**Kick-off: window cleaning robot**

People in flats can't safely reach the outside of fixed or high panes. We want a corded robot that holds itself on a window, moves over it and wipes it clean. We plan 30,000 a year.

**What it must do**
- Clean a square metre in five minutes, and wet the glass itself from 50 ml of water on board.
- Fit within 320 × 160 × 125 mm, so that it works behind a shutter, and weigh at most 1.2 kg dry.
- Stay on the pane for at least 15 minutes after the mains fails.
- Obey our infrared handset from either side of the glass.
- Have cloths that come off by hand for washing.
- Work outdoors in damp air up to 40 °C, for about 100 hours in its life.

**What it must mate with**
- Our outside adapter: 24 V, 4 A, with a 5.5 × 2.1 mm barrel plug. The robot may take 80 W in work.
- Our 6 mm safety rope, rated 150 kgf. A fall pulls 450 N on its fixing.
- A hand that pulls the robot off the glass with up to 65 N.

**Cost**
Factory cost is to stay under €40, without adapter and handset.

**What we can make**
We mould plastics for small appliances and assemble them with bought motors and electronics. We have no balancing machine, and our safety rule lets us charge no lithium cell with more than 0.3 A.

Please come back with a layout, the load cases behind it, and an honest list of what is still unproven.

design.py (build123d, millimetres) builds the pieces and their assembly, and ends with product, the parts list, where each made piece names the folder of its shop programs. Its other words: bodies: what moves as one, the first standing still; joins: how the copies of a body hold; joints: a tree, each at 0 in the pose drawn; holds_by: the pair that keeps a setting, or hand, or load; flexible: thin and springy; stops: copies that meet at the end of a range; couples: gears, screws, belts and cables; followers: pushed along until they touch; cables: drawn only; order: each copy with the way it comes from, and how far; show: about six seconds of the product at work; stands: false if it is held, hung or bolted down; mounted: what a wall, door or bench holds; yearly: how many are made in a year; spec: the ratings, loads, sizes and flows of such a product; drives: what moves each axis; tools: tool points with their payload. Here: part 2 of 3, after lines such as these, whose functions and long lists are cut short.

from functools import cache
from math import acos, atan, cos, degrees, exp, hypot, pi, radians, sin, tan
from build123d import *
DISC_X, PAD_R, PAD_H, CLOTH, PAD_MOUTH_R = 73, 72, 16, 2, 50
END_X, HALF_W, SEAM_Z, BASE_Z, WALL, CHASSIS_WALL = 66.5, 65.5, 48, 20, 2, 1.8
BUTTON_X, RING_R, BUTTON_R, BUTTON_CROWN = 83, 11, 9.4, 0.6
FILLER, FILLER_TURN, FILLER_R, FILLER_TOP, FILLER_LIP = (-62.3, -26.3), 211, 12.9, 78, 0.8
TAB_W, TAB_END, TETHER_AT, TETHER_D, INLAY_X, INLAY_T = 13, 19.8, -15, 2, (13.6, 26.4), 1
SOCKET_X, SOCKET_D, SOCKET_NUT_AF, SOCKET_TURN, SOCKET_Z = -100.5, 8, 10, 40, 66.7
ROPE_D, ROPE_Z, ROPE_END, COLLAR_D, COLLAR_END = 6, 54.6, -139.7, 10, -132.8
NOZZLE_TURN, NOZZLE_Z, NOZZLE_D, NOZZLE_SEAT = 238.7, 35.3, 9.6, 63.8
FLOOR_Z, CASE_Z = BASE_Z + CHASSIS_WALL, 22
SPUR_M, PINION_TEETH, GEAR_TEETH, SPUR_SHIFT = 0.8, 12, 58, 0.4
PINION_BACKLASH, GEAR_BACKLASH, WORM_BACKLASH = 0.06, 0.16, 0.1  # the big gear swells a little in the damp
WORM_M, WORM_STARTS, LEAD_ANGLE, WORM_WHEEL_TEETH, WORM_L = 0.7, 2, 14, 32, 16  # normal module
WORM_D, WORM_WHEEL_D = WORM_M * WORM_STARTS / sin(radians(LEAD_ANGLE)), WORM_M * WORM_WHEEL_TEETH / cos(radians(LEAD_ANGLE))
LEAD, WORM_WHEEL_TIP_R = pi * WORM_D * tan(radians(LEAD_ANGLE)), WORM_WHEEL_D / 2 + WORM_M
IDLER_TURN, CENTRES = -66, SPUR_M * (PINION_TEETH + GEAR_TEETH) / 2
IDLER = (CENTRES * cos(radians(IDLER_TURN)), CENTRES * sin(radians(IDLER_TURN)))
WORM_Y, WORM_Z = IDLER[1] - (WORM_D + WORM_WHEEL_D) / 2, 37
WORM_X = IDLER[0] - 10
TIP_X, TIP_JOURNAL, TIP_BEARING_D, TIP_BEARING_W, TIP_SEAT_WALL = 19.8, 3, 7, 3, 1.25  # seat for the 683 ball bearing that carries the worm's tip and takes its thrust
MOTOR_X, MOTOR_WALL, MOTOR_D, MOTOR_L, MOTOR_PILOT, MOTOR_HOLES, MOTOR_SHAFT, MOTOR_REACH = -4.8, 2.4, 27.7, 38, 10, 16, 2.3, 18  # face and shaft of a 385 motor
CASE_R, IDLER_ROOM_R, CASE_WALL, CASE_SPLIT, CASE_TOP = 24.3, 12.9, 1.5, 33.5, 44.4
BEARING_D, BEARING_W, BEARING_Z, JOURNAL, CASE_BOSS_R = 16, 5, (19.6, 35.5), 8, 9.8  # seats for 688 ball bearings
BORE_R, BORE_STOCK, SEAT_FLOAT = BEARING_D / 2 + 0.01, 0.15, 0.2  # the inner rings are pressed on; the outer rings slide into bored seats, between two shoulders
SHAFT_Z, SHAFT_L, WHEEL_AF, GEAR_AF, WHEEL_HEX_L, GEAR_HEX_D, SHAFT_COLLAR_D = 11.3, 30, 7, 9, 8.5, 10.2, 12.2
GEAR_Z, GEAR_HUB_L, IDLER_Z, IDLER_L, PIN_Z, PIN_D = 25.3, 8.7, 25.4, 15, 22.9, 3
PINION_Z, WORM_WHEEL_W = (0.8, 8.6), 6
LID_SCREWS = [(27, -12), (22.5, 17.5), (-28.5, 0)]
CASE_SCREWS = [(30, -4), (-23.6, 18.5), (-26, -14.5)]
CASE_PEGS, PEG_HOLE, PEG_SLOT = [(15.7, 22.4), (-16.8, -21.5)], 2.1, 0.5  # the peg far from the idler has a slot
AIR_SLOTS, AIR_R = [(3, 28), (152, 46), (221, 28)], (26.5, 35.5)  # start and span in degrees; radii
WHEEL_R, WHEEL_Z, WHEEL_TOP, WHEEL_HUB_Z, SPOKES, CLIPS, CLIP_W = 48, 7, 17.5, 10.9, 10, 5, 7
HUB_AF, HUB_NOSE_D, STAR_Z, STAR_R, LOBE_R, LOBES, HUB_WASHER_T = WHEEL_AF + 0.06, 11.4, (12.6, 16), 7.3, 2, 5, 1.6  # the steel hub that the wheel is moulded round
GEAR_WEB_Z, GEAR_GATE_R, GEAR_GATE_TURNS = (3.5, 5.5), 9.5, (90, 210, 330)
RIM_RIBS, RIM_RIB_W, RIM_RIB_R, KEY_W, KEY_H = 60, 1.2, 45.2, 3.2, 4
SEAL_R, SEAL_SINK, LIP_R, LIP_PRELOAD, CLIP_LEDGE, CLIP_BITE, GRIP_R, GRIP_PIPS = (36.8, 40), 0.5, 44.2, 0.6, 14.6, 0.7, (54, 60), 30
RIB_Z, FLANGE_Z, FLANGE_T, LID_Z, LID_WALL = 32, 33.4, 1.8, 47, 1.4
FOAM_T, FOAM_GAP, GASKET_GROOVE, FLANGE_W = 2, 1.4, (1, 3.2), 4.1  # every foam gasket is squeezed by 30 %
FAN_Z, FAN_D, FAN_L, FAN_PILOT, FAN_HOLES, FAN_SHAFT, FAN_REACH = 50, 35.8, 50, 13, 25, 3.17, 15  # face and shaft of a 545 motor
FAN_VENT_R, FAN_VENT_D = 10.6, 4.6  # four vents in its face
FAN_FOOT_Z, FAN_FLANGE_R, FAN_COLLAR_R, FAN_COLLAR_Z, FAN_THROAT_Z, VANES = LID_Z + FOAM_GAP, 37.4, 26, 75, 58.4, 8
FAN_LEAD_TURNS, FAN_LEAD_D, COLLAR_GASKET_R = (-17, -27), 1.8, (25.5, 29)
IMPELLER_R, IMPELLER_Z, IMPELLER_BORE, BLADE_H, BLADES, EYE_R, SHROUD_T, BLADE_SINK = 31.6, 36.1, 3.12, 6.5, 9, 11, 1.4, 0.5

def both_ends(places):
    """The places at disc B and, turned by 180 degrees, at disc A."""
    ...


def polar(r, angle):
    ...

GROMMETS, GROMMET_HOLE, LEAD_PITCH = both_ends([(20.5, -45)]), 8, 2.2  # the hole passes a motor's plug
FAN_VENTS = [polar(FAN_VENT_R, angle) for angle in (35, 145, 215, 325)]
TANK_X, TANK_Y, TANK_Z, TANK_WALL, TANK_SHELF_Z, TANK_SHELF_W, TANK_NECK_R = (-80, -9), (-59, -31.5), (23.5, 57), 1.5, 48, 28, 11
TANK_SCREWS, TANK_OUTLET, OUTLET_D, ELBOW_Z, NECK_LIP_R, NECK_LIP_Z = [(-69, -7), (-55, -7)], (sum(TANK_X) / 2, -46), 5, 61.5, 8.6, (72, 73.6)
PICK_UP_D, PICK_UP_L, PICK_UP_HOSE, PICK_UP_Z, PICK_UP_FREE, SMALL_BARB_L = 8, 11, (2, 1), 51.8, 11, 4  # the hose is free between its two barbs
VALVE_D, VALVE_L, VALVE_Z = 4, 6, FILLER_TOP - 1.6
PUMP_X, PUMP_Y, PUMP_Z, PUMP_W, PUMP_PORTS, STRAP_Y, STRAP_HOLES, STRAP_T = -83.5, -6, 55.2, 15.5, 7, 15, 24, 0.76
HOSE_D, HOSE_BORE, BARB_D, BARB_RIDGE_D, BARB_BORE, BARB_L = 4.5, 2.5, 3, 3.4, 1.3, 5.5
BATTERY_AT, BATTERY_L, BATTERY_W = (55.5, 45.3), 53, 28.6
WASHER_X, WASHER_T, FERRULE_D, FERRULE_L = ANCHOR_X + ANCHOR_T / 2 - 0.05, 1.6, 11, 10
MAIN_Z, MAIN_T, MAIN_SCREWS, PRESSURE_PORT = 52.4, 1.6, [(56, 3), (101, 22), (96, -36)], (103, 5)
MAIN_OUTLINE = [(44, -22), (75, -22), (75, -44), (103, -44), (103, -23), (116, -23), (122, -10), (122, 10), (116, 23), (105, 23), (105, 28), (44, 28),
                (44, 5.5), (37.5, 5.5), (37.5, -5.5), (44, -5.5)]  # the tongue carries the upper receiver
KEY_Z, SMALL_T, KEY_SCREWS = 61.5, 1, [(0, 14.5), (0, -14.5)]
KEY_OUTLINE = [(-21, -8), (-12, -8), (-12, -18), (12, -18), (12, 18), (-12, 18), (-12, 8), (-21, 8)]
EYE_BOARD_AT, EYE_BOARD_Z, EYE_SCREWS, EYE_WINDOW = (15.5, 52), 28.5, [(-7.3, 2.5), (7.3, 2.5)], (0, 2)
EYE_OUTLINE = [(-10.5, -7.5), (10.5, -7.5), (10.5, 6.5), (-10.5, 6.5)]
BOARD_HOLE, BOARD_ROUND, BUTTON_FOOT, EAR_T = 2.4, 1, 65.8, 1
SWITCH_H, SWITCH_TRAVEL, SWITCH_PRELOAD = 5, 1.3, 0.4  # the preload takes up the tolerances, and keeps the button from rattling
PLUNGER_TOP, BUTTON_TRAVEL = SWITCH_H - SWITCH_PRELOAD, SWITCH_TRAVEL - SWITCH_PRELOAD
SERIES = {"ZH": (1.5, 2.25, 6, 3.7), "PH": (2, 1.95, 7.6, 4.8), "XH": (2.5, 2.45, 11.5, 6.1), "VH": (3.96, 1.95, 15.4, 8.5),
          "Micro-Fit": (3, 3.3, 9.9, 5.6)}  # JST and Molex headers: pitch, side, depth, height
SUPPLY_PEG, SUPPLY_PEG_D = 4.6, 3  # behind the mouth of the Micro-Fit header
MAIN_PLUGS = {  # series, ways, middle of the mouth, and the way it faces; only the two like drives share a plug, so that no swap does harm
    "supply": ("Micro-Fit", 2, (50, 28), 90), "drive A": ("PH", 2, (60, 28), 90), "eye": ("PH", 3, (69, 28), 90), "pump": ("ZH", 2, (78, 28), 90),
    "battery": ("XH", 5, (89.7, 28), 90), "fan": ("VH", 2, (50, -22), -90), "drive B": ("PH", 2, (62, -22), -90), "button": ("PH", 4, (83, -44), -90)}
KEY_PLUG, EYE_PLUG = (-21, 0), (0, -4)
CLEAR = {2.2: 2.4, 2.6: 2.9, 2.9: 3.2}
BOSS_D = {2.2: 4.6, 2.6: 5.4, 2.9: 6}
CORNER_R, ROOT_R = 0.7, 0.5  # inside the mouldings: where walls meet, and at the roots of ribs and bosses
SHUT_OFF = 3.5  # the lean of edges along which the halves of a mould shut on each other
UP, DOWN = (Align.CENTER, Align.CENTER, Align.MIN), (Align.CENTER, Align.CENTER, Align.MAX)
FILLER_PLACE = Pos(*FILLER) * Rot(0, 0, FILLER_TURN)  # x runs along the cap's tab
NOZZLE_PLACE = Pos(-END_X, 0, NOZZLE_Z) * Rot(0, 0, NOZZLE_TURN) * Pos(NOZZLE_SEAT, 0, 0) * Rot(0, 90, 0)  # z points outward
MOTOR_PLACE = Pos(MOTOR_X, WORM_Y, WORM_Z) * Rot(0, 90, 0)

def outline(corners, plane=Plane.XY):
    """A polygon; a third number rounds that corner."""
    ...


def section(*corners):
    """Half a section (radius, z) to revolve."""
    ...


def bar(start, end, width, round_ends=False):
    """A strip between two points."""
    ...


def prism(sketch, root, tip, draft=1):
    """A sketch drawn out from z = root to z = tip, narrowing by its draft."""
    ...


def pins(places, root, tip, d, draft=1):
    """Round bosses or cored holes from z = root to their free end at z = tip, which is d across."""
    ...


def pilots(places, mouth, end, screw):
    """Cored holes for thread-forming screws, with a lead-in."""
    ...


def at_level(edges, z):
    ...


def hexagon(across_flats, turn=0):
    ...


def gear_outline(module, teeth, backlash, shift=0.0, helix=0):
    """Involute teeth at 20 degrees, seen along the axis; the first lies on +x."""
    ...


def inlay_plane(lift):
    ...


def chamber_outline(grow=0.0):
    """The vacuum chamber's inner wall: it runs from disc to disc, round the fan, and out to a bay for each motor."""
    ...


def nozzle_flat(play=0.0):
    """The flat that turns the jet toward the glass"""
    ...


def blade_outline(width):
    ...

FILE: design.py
@cache
def make_impeller(reamed=True):
    """Its origin is where the blades enter the shroud. Welded and pressed on its motor, it is balanced in two planes to grade G6.3,
    by milling the rims of back and shroud; the milled spots differ from one to the next and are left out"""
    bore, back = IMPELLER_BORE / 2, BLADE_H + SHROUD_T
    with BuildPart() as impeller:
        revolve(section((0, -0.6), (3.6, -0.6), (4, BLADE_H, 2), (IMPELLER_R, BLADE_H), (IMPELLER_R, back), (0, back)), Axis.Z)
        if reamed:
            revolve(section((0, -0.6), (bore, -0.6), (bore, back - 0.4), (bore + 0.4, back), (0, back)), Axis.Z, mode=Mode.SUBTRACT)
        else:
            add(pins([(0, 0)], -0.6, BLADE_H, IMPELLER_BORE - 0.6), mode=Mode.SUBTRACT)
        with PolarLocations(0, BLADES):
            add(prism(blade_outline(1.3), BLADE_H, -BLADE_SINK))
        fillet(at_level(impeller.edges(Select.LAST), BLADE_H), CORNER_R)
    return impeller.part


def make_impeller_shroud():
    """Its nine grooves take the blades' tips, centre it, and are the seams of the ultrasonic weld."""
    with BuildPart() as shroud:
        revolve(section((EYE_R + 0.1, -4.4), (EYE_R + 1.2, -4.4), (EYE_R + 1.3, -SHROUD_T, 0.6), (IMPELLER_R, -SHROUD_T), (IMPELLER_R, 0), (EYE_R + 0.5, 0), (EYE_R, -0.7)), Axis.Z)
        with PolarLocations(0, BLADES):
            add(prism(blade_outline(1.1), 0, -BLADE_SINK, 0), mode=Mode.SUBTRACT)
    return shroud.part


# ================================================================ disc drives
def case_outline(wall):
    west, east, south = MOTOR_X + (0 if wall else MOTOR_WALL), TIP_X - CASE_WALL + wall, WORM_Y - 11 - wall
    with BuildSketch() as sketch:
        Circle(CASE_R + wall)
        with Locations(IDLER):
            Circle(IDLER_ROOM_R + wall)
        add(outline([(west, -12), (west, south), (east, south, 6.5 + wall), (east, -12)]))
    return sketch.sketch


def case_tub(wall):
    """The gear case as a solid; without a wall, the room inside it."""
    with BuildPart() as tub:
        add(prism(case_outline(wall), CASE_SPLIT, CASE_Z + CASE_WALL - wall))
        fillet(tub.faces().sort_by(Axis.Z)[0].edges(), 2.6 + wall)
    return tub.part


def lugs(places, width, root, tip, draft=0):
    """Tabs from the gear case's wall out to the given places."""
    tabs = []
    for place in places:
        foot = Vector(place).normalized() * (CASE_R - 2)
        tabs.append(prism(bar(foot, place, width, True), root, tip, draft))
    return tabs


def motor_holes(behind=1):
    holes = pins([(0, 0)], -behind, MOTOR_WALL + 0.3, MOTOR_PILOT + 0.1, 0) + pins(both_ends([(0, MOTOR_HOLES / 2)]), -behind, MOTOR_WALL + 0.3, 2.8, 0)
    return [MOTOR_PLACE * hole for hole in holes]


TIP_SEAT_R, TIP_SEAT_END = TIP_BEARING_D / 2 + 0.02, TIP_X + TIP_BEARING_W + 0.05
TIP_BLOCK_R, TIP_BLOCK_END = TIP_BEARING_D / 2 + TIP_SEAT_WALL, TIP_SEAT_END + TIP_SEAT_WALL


def along_worm(*corners):
    """A round solid about the worm's axis, from half its section (radius, x)."""
    return Pos(0, WORM_Y, WORM_Z) * Rot(0, 90, 0) * Solid.revolve(section(*corners).face(), 360, Axis.Z)


def tip_seat():
    """The room of the worm's bearing, half in the case and half in the lid; both shoulders bear on the outer ring only."""
    start, neck, end = TIP_X - CASE_WALL - 0.5, TIP_SEAT_R - 0.9, TIP_SEAT_END
    return along_worm((0, start), (neck, start), (neck, TIP_X), (TIP_SEAT_R, TIP_X), (TIP_SEAT_R, end), (neck, end), (neck, end + 0.3), (0, end + 0.3))


def lid_opening():
    """Where the gear lid leaves room for the motor and its wall; the gap along the roof is close, to keep the grease in."""
    lean = (CASE_TOP - CASE_SPLIT) * tan(radians(SHUT_OFF))
    x, y = MOTOR_X + MOTOR_WALL + 0.1 + lean, WORM_Y + 14.3 + lean
    return prism(outline([(-20, y), (x, y), (x, -60), (-20, -60)]), CASE_SPLIT, CASE_TOP, SHUT_OFF)


def lid_arch():
    """Where the gear lid stands over the lower half of the worm's bearing seat."""
    return prism(bar((TIP_X - CASE_WALL - 0.5, WORM_Y), (TIP_BLOCK_END + 2, WORM_Y), 2 * TIP_BLOCK_R + 0.8), CASE_SPLIT, WORM_Z, SHUT_OFF)


def lid_dome(wall):
    """The gear lid as a solid; without a wall, the room inside it."""
    with BuildPart() as dome:
        add(prism(case_outline(wall), CASE_SPLIT, CASE_TOP - CASE_WALL + wall))
        fillet(dome.faces().sort_by(Axis.Z)[-1].edges(), CORNER_R + wall)
    return dome.part


@cache
def make_gear_case(bored=True):
    floor, seat, bore = CASE_Z + CASE_WALL, BEARING_Z[0], BORE_R if bored else BORE_R - BORE_STOCK
    with BuildPart() as case:
        add(case_tub(CASE_WALL))
        add(lugs(CASE_SCREWS, 6.2, CASE_SPLIT, CASE_SPLIT - 2) + lugs(CASE_PEGS, 4.2, CASE_SPLIT, CASE_SPLIT - 2) + lugs(LID_SCREWS, 3, CASE_SPLIT, CASE_SPLIT - 6.5, 1))
        fillet([edge for edge in case.edges(Select.NEW) if (edge @ 0.5).Z < CASE_SPLIT - 0.1], ROOT_R)
        add(pins(LID_SCREWS, CASE_SPLIT, CASE_SPLIT - 7, BOSS_D[2.6] - 0.2))
        add(case_tub(0), mode=Mode.SUBTRACT)
        add(pins(CASE_PEGS, CASE_SPLIT, CASE_SPLIT + 1.8, 1.9, 2))
        # the wall that carries the motor
        face = outline([(WORM_Y - 12.5, CASE_SPLIT), (WORM_Y + 14.2, CASE_SPLIT), (WORM_Y + 13.9, CASE_TOP, 2), (WORM_Y - 12.2, CASE_TOP, 2)], Plane.YZ.offset(MOTOR_X))
        add(Solid.extrude(face.face(), (MOTOR_WALL, 0, 0)) & prism(bar((MOTOR_X - 2, WORM_Y), (MOTOR_X + MOTOR_WALL, WORM_Y), 40), CASE_SPLIT, CASE_TOP, 0.6))
        add(motor_holes(), mode=Mode.SUBTRACT)
        # the lower half of the seat for the worm's bearing, on a bracket outside the wall
        add(prism(bar((TIP_X, WORM_Y), (TIP_BLOCK_END, WORM_Y), 2 * TIP_BLOCK_R), CASE_SPLIT, WORM_Z, 0.6))
        add(prism(bar((TIP_X - 1, WORM_Y), (TIP_BLOCK_END, WORM_Y), 2 * TIP_BLOCK_R), CASE_SPLIT, CASE_SPLIT - 1.8, 0.6))
        add(prism(bar((TIP_X - 1, WORM_Y), (TIP_BLOCK_END - 1, WORM_Y), 1.4), CASE_SPLIT - 1, CASE_SPLIT - 7))
        add(tip_seat(), mode=Mode.SUBTRACT)
        # the lower bearing's seat, whose outside is the case's pilot, and the idler's boss
        revolve(section((6.8, seat - 1.4), (CASE_BOSS_R - 0.5, seat - 1.4), (CASE_BOSS_R - 0.05, seat - 0.9), (CASE_BOSS_R, CASE_Z + 0.5), (CASE_BOSS_R - 0.1, seat + BEARING_W), (6.8, seat + BEARING_W)), Axis.Z)
        fillet(case.edges(Select.NEW), ROOT_R)
        revolve(section((0, seat - 2), (6.8, seat - 2), (6.8, seat - SEAT_FLOAT), (bore, seat - SEAT_FLOAT), (bore, seat + BEARING_W - 0.4 - BORE_R + bore), (BORE_R + 0.4, seat + BEARING_W),
                        (0, seat + BEARING_W)), Axis.Z, mode=Mode.SUBTRACT)
        add(pins([IDLER], floor, IDLER_Z - 0.1, 6.2))
        fillet(at_level(case.edges(Select.LAST), floor), CORNER_R)
        add(pins([IDLER], IDLER_Z, PIN_Z, PIN_D - 0.02, 0), mode=Mode.SUBTRACT)
        add(pilots(LID_SCREWS, CASE_SPLIT, CASE_SPLIT - 7.1, 2.6) + pins(CASE_SCREWS, CASE_SPLIT, CASE_SPLIT - 2, CLEAR[2.6], 0), mode=Mode.SUBTRACT)
    return case.part


@cache
def make_gear_lid(bored=True):
    roof, seat, bore = CASE_TOP - CASE_WALL, BEARING_Z[1], BORE_R if bored else BORE_R - BORE_STOCK
    far, near = map(Vector, CASE_PEGS)
    slot = (far - near).normalized() * PEG_SLOT / 2
    with BuildPart() as lid:
        add(lid_dome(CASE_WALL))
        add(lugs(LID_SCREWS, BOSS_D[2.6], CASE_SPLIT, CASE_SPLIT + 2) + lugs([far + slot, near], 4.2, CASE_SPLIT, CASE_SPLIT + 2))
        # the upper half of the seat for the worm's bearing
        add(along_worm((0, TIP_X - 1), (TIP_BLOCK_R, TIP_X - 1), (TIP_BLOCK_R, TIP_BLOCK_END, 0.8), (0, TIP_BLOCK_END)).split(Plane.XY.offset(WORM_Z), Keep.TOP))
        add([lid_dome(0), lid_opening(), lid_arch(), tip_seat()], mode=Mode.SUBTRACT)
        revolve(section((BORE_R + 0.4, seat), (CASE_BOSS_R - 0.2, seat), (CASE_BOSS_R - 0.05, roof), (6.7, roof), (6.8, seat + BEARING_W), (bore, seat + BEARING_W), (bore, seat + 0.4 + BORE_R - bore)), Axis.Z)
        fillet(at_level(lid.edges(Select.LAST), roof), CORNER_R)
        add(pins([IDLER], roof, IDLER_Z + IDLER_L + 0.1, 6.2))
        fillet(at_level(lid.edges(Select.LAST), roof), CORNER_R)
        add(pins([IDLER], IDLER_Z, roof + 0.3, PIN_D + 0.02, 0), mode=Mode.SUBTRACT)
        add(pins([IDLER], IDLER_Z + IDLER_L, IDLER_Z + IDLER_L + 0.5, PIN_D, 45), mode=Mode.SUBTRACT)
        add(pins(LID_SCREWS, CASE_SPLIT, CASE_SPLIT + 2, CLEAR[2.6], 0) + pins([CASE_PEGS[1]], CASE_SPLIT, CASE_SPLIT + 2, PEG_HOLE, 0), mode=Mode.SUBTRACT)
        # the far peg only turns the lid into place: its slot points at the near one, and takes up the difference in shrinkage
        add(prism(bar(far - slot, far + slot, PEG_HOLE, True), CASE_SPLIT, CASE_SPLIT + 2, 0), mode=Mode.SUBTRACT)
    return lid.part


WORM_TIP_R, WORM_ROOT_R, WORM_BORE = WORM_D / 2 + WORM_M, WORM_D / 2 - 1.25 * WORM_M, MOTOR_SHAFT - 0.02
WORM_CHAMFER, LEAD_IN, WORM_NECK_D, WORM_SEAT_D, WORM_DRILL = 0.8, 0.3, 3.9, TIP_JOURNAL + 0.005, 2.2
WORM_BORE_L, WORM_SHOULDER = MOTOR_X + MOTOR_REACH - WORM_X + 0.5, TIP_X - WORM_X
WORM_GAP = LEAD / WORM_STARTS / 2 - 2.5 * WORM_M * tan(radians(20))  # the groove's width at its root


@cache
def make_worm():
    """Right-handed, two starts; the bore is toward the motor, and a groove crosses +x at z = 0."""
    r, flare = WORM_TIP_R + 0.2, (WORM_TIP_R + 0.2 - WORM_ROOT_R) * tan(radians(20))
    groove = section((WORM_ROOT_R, -WORM_GAP / 2), (r, -WORM_GAP / 2 - flare), (r, WORM_GAP / 2 + flare), (WORM_ROOT_R, WORM_GAP / 2))
    turn = Solid.sweep(groove.face(), Edge.make_helix(LEAD, LEAD, WORM_D / 2), is_frenet=True)
    bore, drill, end, tip, c = WORM_BORE / 2, WORM_DRILL / 2, WORM_L, WORM_SHOULDER + TIP_BEARING_W, WORM_CHAMFER
    with BuildPart() as worm:
        revolve(section((bore, LEAD_IN), (bore + LEAD_IN, 0), (WORM_TIP_R - c, 0), (WORM_TIP_R, c), (WORM_TIP_R, end - c), (WORM_TIP_R - c, end),
                        (WORM_NECK_D / 2, end), (WORM_NECK_D / 2, WORM_SHOULDER), (WORM_SEAT_D / 2, WORM_SHOULDER), (WORM_SEAT_D / 2, tip - LEAD_IN), (WORM_SEAT_D / 2 - LEAD_IN, tip),
                        (0, tip), (0, WORM_BORE_L + 1.3), (drill, WORM_BORE_L + 0.65), (drill, WORM_BORE_L), (bore, WORM_BORE_L)), Axis.Z)
        for start in range(WORM_STARTS):
            for k in range(-1, 4):
                add(Pos(0, 0, (k + start / WORM_STARTS) * LEAD) * turn, mode=Mode.SUBTRACT)
    return worm.part


@cache
def make_idler_gear(hobbed=True):
    """A pinion and a worm wheel in one; the wheel's teeth are hobbed into the moulded blank."""
    low, high, tip = PINION_Z[1], PINION_Z[1] + WORM_WHEEL_W, WORM_WHEEL_TIP_R
    twist = degrees(WORM_WHEEL_W * tan(radians(LEAD_ANGLE)) / WORM_WHEEL_D)
    wheel = gear_outline(WORM_M, WORM_WHEEL_TEETH, WORM_BACKLASH, helix=LEAD_ANGLE)
    with BuildPart() as gear:
        if hobbed:
            loft([Pos(0, 0, low + WORM_WHEEL_W * k / 2) * Rot(0, 0, twist * (k - 1)) * wheel for k in range(3)])
        else:
            revolve(section((0, low), (tip - 0.03, low), (tip + 0.02, low + WORM_WHEEL_W / 2), (tip - 0.03, high), (0, high)), Axis.Z)
        add(pins([(0, 0)], high, low + 2, 17.4, 2), mode=Mode.SUBTRACT)
        add(prism(gear_outline(SPUR_M, PINION_TEETH, PINION_BACKLASH, SPUR_SHIFT), *PINION_Z, 0))
        add(pins([(0, 0)], low, IDLER_L, 6) + pins([(0, 0)], low, 0, 6))
        add(pins([(0, 0)], 0, IDLER_L, PIN_D + 0.15, 0), mode=Mode.SUBTRACT)
    return gear.part


@cache
def make_output_gear():
    with BuildPart() as gear:
        add(prism(gear_outline(SPUR_M, GEAR_TEETH, GEAR_BACKLASH, -SPUR_SHIFT), 1, 8, 0))
        add(pins([(0, 0)], 1, GEAR_WEB_Z[0], 39, 3) + pins([(0, 0)], 8, GEAR_WEB_Z[1], 39, 3), mode=Mode.SUBTRACT)
        add(pins([polar(GEAR_GATE_R, angle) for angle in GEAR_GATE_TURNS], GEAR_WEB_Z[1], GEAR_HUB_L, 2.2, 2))  # gate pips, clear of the shaft's collar
        add(pins([(0, 0)], 4.5, 0, 13.8, 2) + pins([(0, 0)], 4.5, GEAR_HUB_L, 13.8, 2))
        add(pins([(0, 0)], 0, -0.6, 12.4, 2))  # down to the lower bearing's inner ring, which keeps it on its hexagon
        add(prism(hexagon(GEAR_AF - 0.04), -0.6, GEAR_HUB_L, 0), mode=Mode.SUBTRACT)
    return gear.part


GEAR_HEX_Z = (BEARING_Z[0] + BEARING_W - SHAFT_Z, GEAR_Z + GEAR_HUB_L - SHAFT_Z)
TOP_JOURNAL_Z, SEAT_D, SHAFT_COLLAR_W, SHAFT_CHAMFER, SHAFT_TAP, SHAFT_DRILL = BEARING_Z[1] - SHAFT_Z, JOURNAL + 0.005, 1, 0.6, 9, 12


@cache
def make_output_shaft():
    r, hex_r, collar_r, (low, high), c = SEAT_D / 2, GEAR_HEX_D / 2, SHAFT_COLLAR_D / 2, GEAR_HEX_Z, SHAFT_CHAMFER
    with BuildPart() as shaft:
        revolve(section((0, 0), (r - c, 0), (r, c), (r, low), (hex_r - LEAD_IN, low), (hex_r, low + LEAD_IN), (hex_r, high), (collar_r, high), (collar_r, high + SHAFT_COLLAR_W),
                        (hex_r, high + SHAFT_COLLAR_W), (hex_r, TOP_JOURNAL_Z), (r, TOP_JOURNAL_Z), (r, SHAFT_L - c), (r - c, SHAFT_L), (0, SHAFT_L)), Axis.Z)
        for across_flats, start, end in ((WHEEL_AF, 0, WHEEL_HEX_L), (GEAR_AF, low, high)):
            add(prism(hexagon(16) - hexagon(across_flats), start, end, 0), mode=Mode.SUBTRACT)
        revolve(section((0, 0), (2 + LEAD_IN, 0), (2, LEAD_IN), (2, SHAFT_TAP), (1.65, SHAFT_TAP), (1.65, SHAFT_DRILL), (0, SHAFT_DRILL + 1)), Axis.Z, mode=Mode.SUBTRACT)
    return shaft.part


def star():
    with BuildSketch() as sketch:
        Circle(STAR_R)
        with PolarLocations(STAR_R, LOBES, 180 / SPOKES):
            Circle(LOBE_R)
        fillet([v for v in sketch.vertices() if len([e for e in sketch.edges() if abs(e.radius - LOBE_R) < 0.01 and e.distance_to(v) < 0.01]) == 1], 1)
    return sketch.sketch


def hub_bore():
    with BuildSketch() as sketch:
        add(hexagon(HUB_AF))
        fillet(sketch.vertices(), 0.3)
    return sketch.sketch


@cache
def make_wheel_hub(bored=True):
    """The wheel's screw clamps it against the lower bearing's inner ring, so that it has no lash on the shaft's hexagon."""
    with BuildPart() as hub:
        add(pins([(0, 0)], WHEEL_HUB_Z, BEARING_Z[0], HUB_NOSE_D, 0))
        add(prism(star(), *STAR_Z, 0))
        if bored:
            add(prism(hub_bore(), WHEEL_HUB_Z, BEARING_Z[0], 0), mode=Mode.SUBTRACT)
    return hub.part


def pointed(width, root, tip, inner, outer):
    """A rib or key along x, whose free end is a roof that turns its mate aside."""
    eaves = tip - 0.65 * width * (1 if tip > root else -1)
    with BuildPart() as rib:
        for z, draft, across in ((root, 0, width), (eaves, 0.15, width - 0.15), (tip, 0.2, 0.2)):
            with BuildSketch(Plane(((inner + outer) / 2, 0, z))):
                Rectangle(outer - inner - draft, across)
        loft(ruled=True)
    return rib.part


@cache
def make_wheel(hollow=True):
    under, step, hub_z, hub_r = WHEEL_TOP - 1.7, CLIP_LEDGE - 1.6, STAR_Z[0] - 1.4, STAR_R + LOBE_R + 1.4
    with BuildPart() as wheel:
        # the rim steps in to a ledge, on which the pad ring's clips catch at any angle
        revolve(section((0, WHEEL_TOP), (WHEEL_R - 1.15, WHEEL_TOP, 0.5), (WHEEL_R - 1.1, CLIP_LEDGE), (WHEEL_R - 0.1, CLIP_LEDGE), (WHEEL_R, WHEEL_Z), (WHEEL_R - 1.6, WHEEL_Z),
                        (WHEEL_R - 1.7, step), (RIM_RIB_R, step), (RIM_RIB_R - 0.05, under), (0, under)), Axis.Z)
        # windows between the spokes let the air through
        with BuildSketch(Plane.XY.offset(under)):
            Circle(AIR_R[1])
            Circle(13, mode=Mode.SUBTRACT)
            with PolarLocations(25, SPOKES, 180 / SPOKES):
                Rectangle(30, 4, mode=Mode.SUBTRACT)
        extrude(amount=2, mode=Mode.SUBTRACT)
        add(pins([(0, 0)], under, hub_z, 2 * hub_r))
        taper = section((hub_r + 2, hub_z), (WHEEL_R, hub_z), (WHEEL_R, step + 0.3))
        spoke = prism(bar((hub_r - 1, 0), (RIM_RIB_R + 0.5, 0), 1.3), under, hub_z) - Solid.revolve(taper.face(), 360, Axis.Z)
        with PolarLocations(0, SPOKES, 180 / SPOKES):
            add(spoke)
        # pointed ribs inside the rim take the pad ring's keys between any two
        with PolarLocations(0, RIM_RIBS):
            add(pointed(RIM_RIB_W, step + 0.5, WHEEL_Z + 0.2, RIM_RIB_R + 0.1, WHEEL_R - 1.2))
        if hollow:
            add(make_wheel_hub(bored=False), mode=Mode.SUBTRACT)
    return wheel.part


LIP_Z = WHEEL_TOP - LIP_PRELOAD


def make_lip_seal():
    """Its lip is drawn as moulded, into the wheel; it points outward, so that the outside air presses it on."""
    (inner, outer), top, foot = SEAL_R, BASE_Z + SEAL_SINK, BASE_Z - 1
    with BuildPart() as seal:
        revolve(section((inner, top), (outer, top), (outer, foot + 0.65), (LIP_R + 0.35, LIP_Z + 0.8), (LIP_R, LIP_Z), (outer - 0.6, foot), (inner, foot)), Axis.Z)
    return seal.part


RING_BORE_R, RING_EDGE_R, RING_TOP, RING_FLANGE_Z, RING_WALL = WHEEL_R + 0.15, PAD_R - CLOTH, WHEEL_TOP + 0.7, WHEEL_Z - 1.5, 1.2


def cushion(inset, bore_r=0.0):
    """The pad's round-edged shape, so much smaller all round."""
    edge, half = PAD_R - PAD_H / 2, PAD_H / 2
    with BuildPart() as shape:
        with BuildSketch(Plane.XZ):
            with BuildLine():
                ThreePointArc((edge, inset), (PAD_R - inset, half), (edge, PAD_H - inset))
                Polyline((edge, PAD_H - inset), (bore_r, PAD_H - inset), (bore_r, inset), (edge, inset))
            make_face()
        revolve(axis=Axis.Z)
    return shape.part


def clip_taper():
    """A barb's sides lean with the steel that forms it from below."""
    return prism(bar((RING_BORE_R - 4, 0), (RING_BORE_R + 2, 0), CLIP_W + 0.3), RING_FLANGE_Z, RING_TOP, SHUT_OFF)


@cache
def make_pad_ring():
    bore, edge, low, lip, ledge, flange = RING_BORE_R, RING_EDGE_R, CLOTH, PAD_H / 2 + 2.4, CLIP_LEDGE, RING_FLANGE_Z
    tip, key_r = WHEEL_R - 0.1 - CLIP_BITE, (RIM_RIB_R - 1, WHEEL_R - 1.9)
    barb = section((bore + 0.3, ledge - 0.4), (tip, ledge + 0.6), (tip, ledge + 1), (bore + 0.3, RING_TOP))  # 26 degrees on, 51 degrees off: the ring is peeled off by hand
    with BuildPart() as ring:
        # a ribbed tray with a round edge
        add(pins([(0, 0)], low, lip, 2 * edge + 1, 0))
        revolve(section((0, low + RING_WALL), (edge - RING_WALL - 0.1, low + RING_WALL, 4.4), (edge - RING_WALL + 0.1, lip), (0, lip)), Axis.Z, mode=Mode.SUBTRACT)
        with PolarLocations(0, 3 * CLIPS, 60 / CLIPS):
            add(prism(bar((bore + 1, 0), (edge, 0), 1.1), low + 1, lip - 1.5))
        add(cushion(CLOTH, bore + 1), mode=Mode.INTERSECT)
        # the sleeve that goes over the wheel, with the flange that the wheel stands on
        revolve(section((bore + 0.1, low), (bore + 1.65, low), (bore + 1.45, RING_TOP), (bore + 0.15, RING_TOP), (bore, WHEEL_Z), (key_r[0] - 0.5, WHEEL_Z), (key_r[0] - 0.5, flange), (bore, flange)), Axis.Z)
        # five clips, freed by slits, each over a gap in the flange; five pointed keys between them find their way into the wheel's ribs, and carry the torque
        with PolarLocations(0, CLIPS):
            for y in (-CLIP_W / 2 - 0.65, CLIP_W / 2 + 0.65):
                add(prism(bar((bore - 1, y), (bore + 2, y), 1.4), RING_TOP + 0.1, WHEEL_Z), mode=Mode.SUBTRACT)
            add(Solid.revolve(section((bore - 3.1, flange), (bore, flange), (bore, WHEEL_Z), (bore - 3.1, WHEEL_Z)).face(), 10, Axis.Z).rotate(Axis.Z, -5), mode=Mode.SUBTRACT)
            add(Solid.revolve(barb.face(), 10, Axis.Z).rotate(Axis.Z, -5) & clip_taper())
        with PolarLocations(0, CLIPS, 180 / CLIPS + 180 / RIM_RIBS):
            add(pointed(KEY_W, WHEEL_Z, WHEEL_Z + KEY_H, *key_r))
        # pips that bite into the back of the cloth, and take it round
        add(pins([polar(r, 360 * k / GRIP_PIPS) for r in GRIP_R for k in range(GRIP_PIPS)], low, low - 0.6, 0.9, 15))
    return ring.part


def pad_hem(top):
    """The opening that the elastic hem leaves, drawn on up to z = top."""
    r, z = PAD_MOUTH_R, PAD_H - CLOTH
    return Solid.revolve(section((0, z - 1), (r + 5, z - 1), (r + 5, z), (r, z, CLOTH + 0.5), (r, top), (0, top)).face(), 360, Axis.Z)


@cache
def make_pad():
    """A microfibre bonnet, drawn at the thickness of its pile. The air passes through the knit, which is also the fan's filter."""
    with BuildPart() as pad:
        add(cushion(0))
        add(cushion(CLOTH), mode=Mode.SUBTRACT)
        add(pad_hem(PAD_H + 2), mode=Mode.SUBTRACT)
    return pad.part


def make_pad_elastic():
    """Sewn under the hem while stretched, it draws the hem in over the ring's edge."""
    with BuildPart() as band:
        with Locations((0, 0, PAD_H - CLOTH)):
            Cylinder(PAD_MOUTH_R + 6.5, 1, align=DOWN)
        Hole(PAD_MOUTH_R + 2.5)
    return band.part


def tank_outline(grow=0.0, shelf=False):
    with BuildSketch() as sketch:
        add(outline([(TANK_X[0], TANK_Y[1], 7), (TANK_X[0], TANK_Y[0], 7), (TANK_X[1], TANK_Y[0], 6), (TANK_X[1], -43, 6), (-22, -37.5, 20), (-30, TANK_Y[1], 8)]))
        if shelf:
            with Locations((FILLER[0], FILLER[1] - 2)):
                RectangleRounded(TANK_SHELF_W, TANK_SHELF_W + 4, 12)
            for way in (-1, 1):
                fillet(sketch.vertices().sort_by_distance((FILLER[0] + way * TANK_SHELF_W / 2, TANK_Y[1]))[0], 2)
        if grow:
            offset(amount=grow)
    return sketch.sketch


@cache
def tank_body(wall=0.0):
    with BuildPart() as body:
        add(prism(tank_outline(-wall), TANK_Z[1], TANK_Z[0] + wall))
        fillet(body.faces().sort_by(Axis.Z)[0].edges(), 4 - wall)
        add(prism(tank_outline(-wall, True), TANK_Z[1], TANK_SHELF_Z + wall))
    return body.part


def barb(d=BARB_D, ridge_d=BARB_RIDGE_D, length=BARB_L):
    with BuildPart() as stem:
        revolve(section((0, 0), (d / 2, 0), (d / 2, 0.6 * length), (ridge_d / 2, 0.6 * length), (0.45 * d, length), (0, length)), Axis.Z)
    return stem.part


@cache
def make_tank():
    with BuildPart() as tank:
        add(tank_body())
        add(tank_body(TANK_WALL), mode=Mode.SUBTRACT)
    return tank.part


def tank_neck(inset=0.0, top=NECK_LIP_Z[1]):
    return pins([FILLER], TANK_Z[1], top, 2 * (TANK_NECK_R - inset), 0.6)[0]


@cache
def make_tank_lid():
    z, top = TANK_Z[1], TANK_Z[1] + TANK_WALL
    with BuildPart() as lid:
        add(prism(tank_outline(0, True), z, top, 0))
        add(prism(tank_outline(-TANK_WALL - 0.05, True), z, z - 2, 2) - prism(tank_outline(-TANK_WALL - 1.2, True), z - 2, z, 2))
        for x, y in TANK_SCREWS:
            add(prism(bar((x, y), (x, y - 9), 6.4, True), z, top, 0))
        add(tank_neck())
        # the neck's bore ends in a lip, under which the cap's bead snaps
        add([tank_neck(1.5, NECK_LIP_Z[0]), tank_neck(TANK_NECK_R - NECK_LIP_R)], mode=Mode.SUBTRACT)
        add(pins([TANK_OUTLET], z, top, OUTLET_D, 0) + pins(TANK_SCREWS, z, top, CLEAR[2.6], 0), mode=Mode.SUBTRACT)
    return lid.part


def make_filler_gasket():
    with BuildPart() as gasket:
        Cylinder(TANK_NECK_R + 3.2, FOAM_T, align=UP)
        Hole(TANK_NECK_R - 0.25)
    return gasket.part


NOZZLE_TIP, NOZZLE_BACK, JET_D, JET_DIP = 3, -2.2, 0.4, 30  # a cone of mist, 50 degrees wide, clears the pad and wets the glass from 25 mm out
SWIRL_D, SWIRL_L, SWIRL_SEAT_D = 3.2, 2.4, 3.1
JET = Plane((0.1, 0, -0.2), z_dir=(sin(radians(JET_DIP)), 0, cos(radians(JET_DIP))))  # at the floor of the swirl insert's seat


def nozzle_bore():
    return pins([(0, 0)], NOZZLE_BACK - BARB_L, JET.origin.Z, BARB_BORE - 0.25, 0.6)[0]

def make_nozzle(drilled=True):
    r, seat = NOZZLE_D / 2, SWIRL_SEAT_D / 2
    with BuildPart() as nozzle:
        revolve(section((0, NOZZLE_TIP - 0.4), (1.4, NOZZLE_TIP - 1.2), (2, NOZZLE_TIP - 1.2), (3.2, NOZZLE_TIP), (r - 0.1, NOZZLE_TIP, 0.8), (r, 0), (3.45, 0), (3.42, -1.6),
                        (3.1, NOZZLE_BACK), (0, NOZZLE_BACK)), Axis.Z)
        add(Pos(0, 0, NOZZLE_BACK) * Rot(180, 0, 0) * barb())
        add([nozzle_flat(), nozzle_bore()], mode=Mode.SUBTRACT)
        if drilled:
            add(JET.location * Solid.revolve(section((0, -0.6 * seat), (seat, 0), (seat, 6), (0, 6)).face(), 360, Axis.Z), mode=Mode.SUBTRACT)
    return nozzle.part


def make_pump_strap():
    with BuildPart() as strap:
        with BuildSketch():
            SlotCenterToCenter(STRAP_HOLES, 7)
            with GridLocations(STRAP_HOLES, 0, 2, 1):
                Circle(CLEAR[2.6] / 2, mode=Mode.SUBTRACT)
        extrude(amount=STRAP_T)
    return strap.part


def foam_pad(length, width):
    with BuildPart() as pad:
        with BuildSketch():
            RectangleRounded(length, width, 1.5)
        extrude(amount=FOAM_T)
    return pad.part


def make_pump_pad():
    return foam_pad(9.5, 7)


def make_battery_pad():
    return foam_pad(BATTERY_L - 5, 12)


# ================================================================ boards
def bare_board(corners, holes, thickness, leads=(), pegs=()):
    with BuildPart() as board:
        extrude(outline([(x, y, BOARD_ROUND) for x, y in corners]), thickness)
        add(pins(holes, 0, thickness, BOARD_HOLE, 0) + pins(leads, 0, thickness, 1.7, 0) + pins(pegs, 0, thickness, SUPPLY_PEG_D, 0), mode=Mode.SUBTRACT)
    return board.part


def make_main_board():
    pitch, _, depth, _ = SERIES["VH"]
    posts = [tuple((PLUGS["fan"] * Pos(2 - depth, way * pitch / 2)).position)[:2] for way in (-1, 1)]
    peg = tuple((PLUGS["supply"] * Pos(-SUPPLY_PEG, 0)).position)[:2]
    return bare_board(MAIN_OUTLINE, MAIN_SCREWS, MAIN_T, posts, [peg])


def make_button_board():
    return bare_board(KEY_OUTLINE, KEY_SCREWS, SMALL_T)


def make_receiver_board():
    return bare_board(EYE_OUTLINE, EYE_SCREWS, SMALL_T)


def can_motor(d, length, pilot, boss, holes, thread, shaft, vents=()):
    """The fixed part of a brushed motor: the face is at z = 0, and the shaft points to +z. Vents go through both ends."""
    r = d / 2
    with BuildPart() as can:
        revolve(section((shaft / 2 + 0.05, boss), (pilot / 2, boss, 0.5), (pilot / 2, 0), (r, 0, 1.5), (r, -length, 0.5), (pilot / 2, -length), (pilot / 2, -length - 3, 1),
                        (shaft / 2 + 0.05, -length - 3), (shaft / 2 + 0.05, -length + 3), (0.66 * r, -length + 3), (0.66 * r, -5), (shaft / 2 + 0.05, -5)), Axis.Z)
        with Locations((0, 0, -length)):
            with GridLocations(0, 1.4 * r, 1, 2):
                Box(2.8, 0.5, 4, align=DOWN)
        if vents:
            add(pins(vents, 0, -5.5, FAN_VENT_D, 0) + pins(vents, -length, 3.5 - length, FAN_VENT_D, 0), mode=Mode.SUBTRACT)
        add(pins(both_ends([(0, holes / 2)]), 0, -4.5, thread, 0), mode=Mode.SUBTRACT)
    return can.part


def armature(d, length, shaft, reach):
    with BuildPart() as rotor:
        revolve(section((0, reach), (shaft / 2 - 0.3, reach), (shaft / 2, reach - 0.3), (shaft / 2, -5.5), (0.31 * d, -5.5), (0.31 * d, -length + 11), (0.12 * d, -length + 11),
                        (0.12 * d, -length + 3.5), (shaft / 2, -length + 3.5), (shaft / 2, -length - 3), (0, -length - 3)), Axis.Z)
    return rotor.part


def make_drive_motor():
    return can_motor(MOTOR_D, MOTOR_L, MOTOR_PILOT, 2.6, MOTOR_HOLES, 2.5, MOTOR_SHAFT)


def make_drive_armature():
    return armature(MOTOR_D, MOTOR_L, MOTOR_SHAFT, MOTOR_REACH)


def make_fan_motor():
    return can_motor(FAN_D, FAN_L, FAN_PILOT, 4, FAN_HOLES, 3, FAN_SHAFT, FAN_VENTS)


def make_fan_armature():
    return armature(FAN_D, FAN_L, FAN_SHAFT, FAN_REACH)  # under the impeller the shaft has a straight knurl, 3.35 over its ridges; it is drawn plain


def inner_ring(bore, d, width):
    with BuildPart() as ring:
        Cylinder(d / 2, width, align=UP)
        Hole(bore / 2)
    return ring.part


def outer_ring(seal_d, land_d, d, width):
    """With its two seals, which lie 0.3 under its faces."""
    seal, land, r = seal_d / 2, land_d / 2, d / 2
    with BuildPart() as ring:
        revolve(section((seal, 0.3), (land, 0.3), (land, 0), (r, 0), (r, width), (land, width), (land, width - 0.3), (seal, width - 0.3)), Axis.Z)
    return ring.part


def make_bearing_inner_ring():
    return inner_ring(JOURNAL, 10.6, BEARING_W)


def make_bearing_outer_ring():
    return outer_ring(10.7, 13.2, BEARING_D, BEARING_W)


def make_worm_bearing_inner_ring():
    return inner_ring(TIP_JOURNAL, 4.3, TIP_BEARING_W)


def make_worm_bearing_outer_ring():
    return outer_ring(4.4, 5.6, TIP_BEARING_D, TIP_BEARING_W)


def make_idler_pin():
    with BuildPart() as pin:
        Cylinder(PIN_D / 2, 20, align=UP)
        chamfer(pin.edges().filter_by(GeomType.CIRCLE), 0.3)
    return pin.part


def pan_screw(d, length, head_d, head_h, point=0.3):
    """A pan head with a cross recess; a long point makes it a thread-forming screw."""
    with BuildPart() as screw:
        revolve(section((0, head_h), (0.3 * head_d, head_h), (head_d / 2, 0.45 * head_h), (head_d / 2, 0), (d / 2, 0), (d / 2, point - length),
                        (0.1 * d if point > 1 else d / 2 - point, -length), (0, -length)), Axis.Z)
        with Locations((0, 0, head_h)), PolarLocations(0, 2, 0, 180):
            Box(0.5 * head_d, 0.13 * head_d, 0.6 * head_h, align=DOWN, mode=Mode.SUBTRACT)
    return screw.part


def plain_washer(bore, d, thickness):
    with BuildPart() as washer:
        Cylinder(d / 2, thickness, align=UP)
        Hole(bore / 2)
    return washer.part


def make_wheel_washer():
    return plain_washer(4.3, 12, HUB_WASHER_T)


def make_rope_washer():
    return plain_washer(6.4, 12, WASHER_T)


def pump_motor(grow=0.0):
    with BuildPart() as motor:
        with BuildSketch(Plane.XZ.offset(-11.4)):
            Circle(PUMP_W / 2 + grow)
            Rectangle(20, 12, mode=Mode.INTERSECT)
        extrude(amount=-18.6)
    return motor.part


def make_pump():
    """Along y from the face of its head; inlet and outlet are joined through its valve chamber."""
    with BuildPart() as pump:
        with BuildSketch(Plane.XZ):
            RectangleRounded(PUMP_W, PUMP_W, 3)
        extrude(amount=-11.4)
        add(pump_motor())
        with Locations((0, 30, 0)), GridLocations(9, 0, 2, 1):
            Box(0.4, 5, 1.6)
        with Locations((0, 3, 0)):
            Box(11, 3, 8, mode=Mode.SUBTRACT)
        for x in (-PUMP_PORTS / 2, PUMP_PORTS / 2):
            port = Pos(x, 0, 0) * Rot(90, 0, 0)
            add(port * barb())
            add(port * pins([(0, 0)], 6, -2, BARB_BORE, 0)[0], mode=Mode.SUBTRACT)
    return pump.part


def small_barb():
    return barb(PICK_UP_HOSE[1] + 0.25, PICK_UP_HOSE[1] + 0.4, SMALL_BARB_L)


def grommet(hole, wall, flange_d, flange_t):
    """Its waist is squeezed in the hole of a wall whose top is at z = 0; the lower flange is a cone, to go in."""
    waist, r = hole / 2 + 0.15, flange_d / 2
    with BuildPart() as ring:
        revolve(section((0, flange_t), (r, flange_t, flange_t / 2), (r, 0), (waist, 0), (waist, -wall), (waist + 0.5, -wall), (waist - 0.4, -wall - flange_t), (0, -wall - flange_t)), Axis.Z)
    return ring.part


def make_lead_grommet():
    """It is slit from one side through both holes, goes round a motor's two leads after the lid is on, and is squeezed shut in the lid."""
    with BuildPart() as split_grommet:
        add(grommet(GROMMET_HOLE, LID_WALL, GROMMET_HOLE + 2.4, 1.2))
        add(pins(both_ends([(0, LEAD_PITCH / 2)]), -3, 2, 1.1, 0) + [prism(bar((0, -LEAD_PITCH / 2), (0, GROMMET_HOLE), 0.05), -3, 2, 0)], mode=Mode.SUBTRACT)
    return split_grommet.part


def make_tank_grommet():
    with BuildPart() as ring:
        add(grommet(OUTLET_D, TANK_WALL, OUTLET_D + 2.4, 0.8))
        Hole(BARB_D / 2 - 0.15)
    return ring.part


def make_chamber_gasket():
    """Stuck into the lid's groove, with its ends butted and bonded."""
    with BuildPart() as gasket:
        extrude(chamber_outline(GASKET_GROOVE[1] - 0.1) - chamber_outline(GASKET_GROOVE[0] + 0.1), FOAM_T)
    return gasket.part


ELBOW_ARM, ELBOW_SEAT, ELBOW_STEM = 4, ELBOW_Z - TANK_Z[1] - TANK_WALL - 0.8, ELBOW_Z - PICK_UP_Z - SMALL_BARB_L


def make_tank_elbow():
    """Its stem goes down through the tank's grommet to the small barb; the large barb points along -x."""
    with BuildPart() as elbow:
        revolve(section((0, 2.2), (2.2, 2.2, 0.8), (2.2, -ELBOW_SEAT), (BARB_D / 2, -ELBOW_SEAT), (BARB_D / 2, 0.4 - ELBOW_STEM), (BARB_D / 2 - 0.4, -ELBOW_STEM), (0, -ELBOW_STEM)), Axis.Z)
        add(Pos(0, 0, -ELBOW_STEM) * Rot(180, 0, 0) * small_barb())
        add([Rot(0, -90, 0) * pins([(0, 0)], 0, ELBOW_ARM, 3.8, 0)[0], Rot(0, -90, 0) * Pos(0, 0, ELBOW_ARM) * barb()])
        add([Rot(0, -90, 0) * pins([(0, 0)], -0.6, ELBOW_ARM + BARB_L, BARB_BORE, 0)[0], *pins([(0, 0)], 0, -ELBOW_STEM - SMALL_BARB_L, 0.8, 0)], mode=Mode.SUBTRACT)
    return elbow.part


def make_pickup_weight():
    """It hangs clear of the tank's floor, and on its thin hose swings 21 mm either way from the middle, to whichever side is lowest on the pane."""
    with BuildPart() as weight:
        Cylinder(PICK_UP_D / 2, PICK_UP_L, align=DOWN)
        chamfer(weight.edges().filter_by(GeomType.CIRCLE), 0.8)
        add(small_barb())
        Hole(0.4)
    return weight.part


def hose(path, d=HOSE_D, bore=HOSE_BORE):
    with BuildPart() as tube:
        with BuildSketch(Plane(path @ 0, z_dir=path % 0)):
            Circle(d / 2)
            Circle(bore / 2, mode=Mode.SUBTRACT)
        sweep(path=path)
    return tube.part


def pump_hose(port_x, through, end, way):
    """From a port of the pump, through the given points, and straight on in that way to a barb whose root is at end."""
    start, end, way = Vector(PUMP_X + port_x, PUMP_Y - 0.3, PUMP_Z), Vector(end), Vector(way)
    first, last = start - Vector(0, BARB_L, 0), end - way * (BARB_L + 0.3)
    return hose(Wire([Edge.make_line(start, first), Edge.make_spline([first, *through, last], [(0, -1, 0), way]), Edge.make_line(last, end - way * 0.3)]))


def make_suction_hose():
    x, y = TANK_OUTLET
    return pump_hose(-PUMP_PORTS / 2, [(-89, -21, 55.7), (-91, -32, 58), (-87.5, -42, 60.6), (-78, y, ELBOW_Z), (-66, y, ELBOW_Z)], (x - ELBOW_ARM, y, ELBOW_Z), (1, 0, 0))


def make_spray_hose():
    return pump_hose(PUMP_PORTS / 2, [(-82.5, -22, 55), (-85.3, -31, 50), (-87.3, -36, 42), (-90.5, -40.3, 36.8)], (NOZZLE_PLACE * Pos(0, 0, NOZZLE_BACK)).position, polar(1, NOZZLE_TURN))


def make_pickup_hose():
    over_barb = SMALL_BARB_L - 0.2
    return hose(Edge.make_line((*TANK_OUTLET, PICK_UP_Z + over_barb), (*TANK_OUTLET, PICK_UP_Z - PICK_UP_FREE - over_barb)), *PICK_UP_HOSE)


def make_swirl_insert():
    """Two channels enter its chamber off centre, and the spinning water leaves the orifice as a cone of mist."""
    with BuildPart() as insert:
        revolve(section((0, 0), (SWIRL_D / 2 - 0.25, 0), (SWIRL_D / 2, 0.25), (SWIRL_D / 2, SWIRL_L), (0, SWIRL_L)), Axis.Z)
        revolve(section((0, 0.8), (0.9, 0.8), (0.9, 1.3), (JET_D / 2, 2), (JET_D / 2, SWIRL_L), (0, SWIRL_L)), Axis.Z, mode=Mode.SUBTRACT)
        with PolarLocations(0.6, 2):
            add(Solid.make_cylinder(0.25, 1.7, Plane((0, -0.5, -0.35), z_dir=(0, 0.5, 1.2))), mode=Mode.SUBTRACT)
    return insert.part


def make_vent_valve():
    """A duckbill: its lips let air into the tank as it empties, and the water's own weight shuts them. Its top is at z = 0."""
    r = VALVE_D / 2
    with BuildPart() as valve:
        Cylinder(r, VALVE_L, align=DOWN)
        extrude(section((-r - 0.1, 0), (r + 0.1, 0), (r + 0.1, -VALVE_L / 2), (0.35, -VALVE_L), (-0.35, -VALVE_L), (-r - 0.1, -VALVE_L / 2)), r + 1, both=True, mode=Mode.INTERSECT)
        with BuildPart(mode=Mode.SUBTRACT):
            Cylinder(r - 0.7, VALVE_L, align=DOWN)
            extrude(section((-r, 0), (r, 0), (r - 0.5, -VALVE_L / 2), (0.02, 0.6 - VALVE_L), (0.02, -VALVE_L), (-0.02, -VALVE_L), (-0.02, 0.6 - VALVE_L), (0.5 - r, -VALVE_L / 2)),
                    r, both=True, mode=Mode.INTERSECT)
    return valve.part


def make_pressure_sleeve():
    with BuildPart() as sleeve:
        Cylinder(4.5, MAIN_Z - LID_Z + 1, align=UP)  # squeezed by a sixth between lid and board
        Hole(3)
    return sleeve.part


def make_battery():
    with BuildPart() as pack:
        with BuildSketch(Plane.YZ):
            RectangleRounded(BATTERY_W, BATTERY_W, 7.1)
        extrude(amount=BATTERY_L / 2, both=True)
        fillet(pack.faces().filter_by(Axis.X).edges(), 1)
    return pack.part


def make_supply_socket():
    """For a 5.5 x 2.1 barrel plug; its shoulder is at z = 0."""
    with BuildPart() as socket:
        revolve(section((0, -7), (5.25, -7), (5.25, 0), (SOCKET_D / 2, 0), (SOCKET_D / 2, 5.9), (2.8, 5.9), (2.8, -4), (1, -4), (1, 3, 0.9), (0, 3)), Axis.Z)
        with Locations((0, 0, -7)), GridLocations(4, 0, 2, 1):
            Box(0.5, 2.4, 2.5, align=DOWN)
    return socket.part


def make_socket_nut():
    with BuildPart() as nut:
        extrude(hexagon(SOCKET_NUT_AF), 2.2)
        Hole(SOCKET_D / 2)
    return nut.part


def make_safety_rope():
    """The end that stays in the robot, fused to a button behind its ferrule."""
    end = WASHER_X + WASHER_T + FERRULE_L
    with BuildPart() as rope:
        revolve(outline([(ROPE_END, 0), (ROPE_END, ROPE_D / 2), (end, ROPE_D / 2), (end, ROPE_D / 2 + 1.2), (end + 2, ROPE_D / 2 + 1.2, 1.2), (end + 2, 0)]), Axis.X)
    return rope.part


def make_rope_ferrule():
    """Drawn as swaged on the rope."""
    with BuildPart() as ferrule:
        Cylinder(FERRULE_D / 2, FERRULE_L, align=UP)
        chamfer(ferrule.edges().filter_by(GeomType.CIRCLE), 0.5)
        Hole(ROPE_D / 2 - 0.3)
    return ferrule.part


def make_switch():
    with BuildPart() as switch:
        Box(6, 6, 3.5, align=UP)
        add(pins([(0, 0)], 3.5, SWITCH_H - 2.5 - SWITCH_TRAVEL, 3.6, 0), mode=Mode.SUBTRACT)
    return switch.part


def make_switch_plunger():
    with BuildPart() as plunger:
        add(pins([(0, 0)], PLUNGER_TOP - 2.5, PLUNGER_TOP, 3.4, 0))
    return plunger.part


def header(series, ways):
    """A shrouded header on z = 0, its mouth at x = 0 facing +x, with a keyway in its roof."""
    pitch, side, depth, height = SERIES[series]
    width = (ways - 1) * pitch + 2 * side
    with BuildPart() as shroud:
        Box(depth, width, height, align=(Align.MAX, Align.CENTER, Align.MIN))
        with Locations((0, 0, 0.6)):
            Box(4.5, width - 1.2, height - 1.2, align=(Align.MAX, Align.CENTER, Align.MIN), mode=Mode.SUBTRACT)
            Box(4.5, 1.4, height, align=(Align.MAX, Align.CENTER, Align.MIN), mode=Mode.SUBTRACT)
    return shroud.part


def plug(series, ways):
    pitch, side, _, height = SERIES[series]
    width = (ways - 1) * pitch + 2 * side
    with BuildPart() as housing:
        with Locations((-4.5, 0, 0.6)):
            Box(6.5, width - 1.16, height - 1.2, align=(Align.MIN, Align.CENTER, Align.MIN))
            Box(6.5, 1.2, height - 0.6, align=(Align.MIN, Align.CENTER, Align.MIN))
        with Locations((0.2, 0, 0.6)):
            Box(1.8, width, height - 1.2, align=(Align.MIN, Align.CENTER, Align.MIN))
    return housing.part


# ================================================================ places
def at(places, z, flip=False):
    return [Pos(x, y, z) * Rot(180 * flip, 0, 0) for x, y in places]


PLUGS = {name: Pos(*mouth, MAIN_Z + MAIN_T) * Rot(0, 0, turn) for name, (_, _, mouth, turn) in MAIN_PLUGS.items()}
PLUGS["button board"] = Pos(BUTTON_X + KEY_PLUG[0], KEY_PLUG[1], KEY_Z + SMALL_T) * Rot(0, 0, 180)
PLUGS["receiver board"] = Pos(EYE_BOARD_AT[0] + EYE_PLUG[0], EYE_BOARD_AT[1] + EYE_PLUG[1] - SERIES["PH"][3] / 2, EYE_BOARD_Z + SMALL_T + SERIES["PH"][2]) * Rot(0, 0, -90) * Rot(0, -90, 0)
GEAR_TURN = Rot(0, 0, IDLER_TURN)  # a tooth of the gear points at the idler, and a gap of the pinion faces it
IDLER_SPIN = IDLER_TURN + 180 + 180 / PINION_TEETH
WHEEL_PITCH = 360 / WORM_WHEEL_TEETH
TOOTH_X = IDLER[0] + WORM_WHEEL_D / 2 * radians((IDLER_SPIN + 90 + WHEEL_PITCH / 2) % WHEEL_PITCH - WHEEL_PITCH / 2)  # the wheel's tooth nearest the worm
WORM_PLACE = Pos(WORM_X, WORM_Y, WORM_Z) * Rot(0, 90, 0) * Rot(0, 0, 90 - 360 * (TOOTH_X - WORM_X) / LEAD)
TIP_PLACE = Pos(TIP_X, WORM_Y, WORM_Z) * Rot(0, 90, 0)
WEIGHT_PLACE = Pos(*TANK_OUTLET, PICK_UP_Z - PICK_UP_FREE - SMALL_BARB_L)
FAN_PLACE = Pos(0, 0, FAN_Z) * Rot(180, 0, 0)
INLAY_FLOOR = inlay_plane(-2)
INLAY_AT = INLAY_FLOOR.intersect(Axis((FILLER_PLACE * Pos(INLAY_X[1], 0)).position, (0, 0, 1)))
INLAY_PLACE = Plane(INLAY_AT, Vector(polar(1, FILLER_TURN + 90)).cross(INLAY_FLOOR.z_dir), INLAY_FLOOR.z_dir).location


# ================================================================ leads
def wire(d, colour, points, first, last):
    """A lead through points, which leaves heading first and arrives heading last."""
    points = [Vector(p) for p in points]
    ways = [Vector(first), *((b - a).normalized() + (c - b).normalized() for a, b, c in zip(points, points[1:], points[2:])), Vector(last)]
    return {"d": d, "finish": colour + " plastic", "through": [["body", [round(v, 2) for v in p], [round(v, 3) for v in way.normalized()]] for p, way in zip(points, ways)]}


def plug_end(name, series, side=0.0):
    """Where a core enters its plug, and the way it heads there."""
    pitch, _, _, height = SERIES[series]
    end = (PLUGS[name] * Pos(2, side * pitch, height / 2)).position
    return end, end - (PLUGS[name] * Pos(3, side * pitch, height / 2)).position


def beside(line, shift):
    """The inner points of a line, moved so far to its right."""
    line = [Vector(p) for p in line]
    return [b + (c - a).cross(Vector(0, 0, 1)).normalized() * shift for a, b, c in zip(line, line[1:], line[2:])]


def pair(d, starts, first, route, name):
    """A red and a black core: each from its own start, then side by side along route into a plug on the main board."""
    series, ways = MAIN_PLUGS[name][:2]
    cores = []
    for colour, side, start in zip(("red", "black"), (-1, 1), starts):
        end, last = plug_end(name, series, side * (ways - 1) / 2)
        cores.append(wire(d, colour, [*start, *beside([start[-1], *route, end], side * (d / 2 + 0.1)), end], first, last))
    return cores


def ribbon(d, colours, board, route, name):
    """Cores side by side from a small board's plug to one on the main board."""
    cores = []
    for k, colour in enumerate(colours):
        side = k - (len(colours) - 1) / 2
        (start, first), (end, last) = plug_end(board, "PH", -side), plug_end(name, "PH", side)
        cores.append(wire(d, colour, [start, *beside([start, *route, end], side * (d + 0.1)), end], -first, last))
    return cores


def motor_tails(way):
    """From a drive motor's two tags up through its grommet; way is 1 at disc B and -1 at disc A."""
    tag_x, (x, y) = DISC_X + MOTOR_X - MOTOR_L - 4, GROMMETS[0]
    through = lambda side: [(x, y + side * LEAD_PITCH / 2, z) for z in (LID_Z - 2.4, LID_Z + 1.6)]
    inner = [(tag_x, WORM_Y + 0.35 * MOTOR_D, WORM_Z), (22.3, -32.6, WORM_Z), (x, -38.4, 37.4), (x, -43, 41), *through(1)]
    outer = [(tag_x, WORM_Y - 0.35 * MOTOR_D, WORM_Z), (23.2, -48.8, 38.2), (21, -46.8, 41.6), *through(-1)]
    return [[(way * x, way * y, z) for x, y, z in tail] for tail in (inner, outer)][::way]


def fan_tail(over_the_motor, angle):
    """From a tag of the fan motor down beside its can, and out through its slot in the collar."""
    slot = FAN_COLLAR_Z - 0.55 - FAN_LEAD_D / 2
    return [*over_the_motor, *((*polar(r, angle), z) for r, z in ((20.4, 97), (20, 90), (19.6, 80), (21.2, 75.2), (24.6, slot), (26, slot), (28, slot), (29.4, slot)))]


def battery_core(d, colour, side):
    """From the end of the pack up to its plug."""
    start, (end, last) = (BATTERY_AT[0] + BATTERY_L / 2, 50, 38 - 2 * side), plug_end("battery", "XH", -side)
    return wire(d, colour, [start, (end.X + 1.5 - side, 47, 44.5 - 1.5 * side), (end.X, 39.5, 54), end], (1, 0, 0), last)


FAN_TAG_Y, FAN_TAG_Z = 0.35 * FAN_D, FAN_Z + FAN_L + 2.6
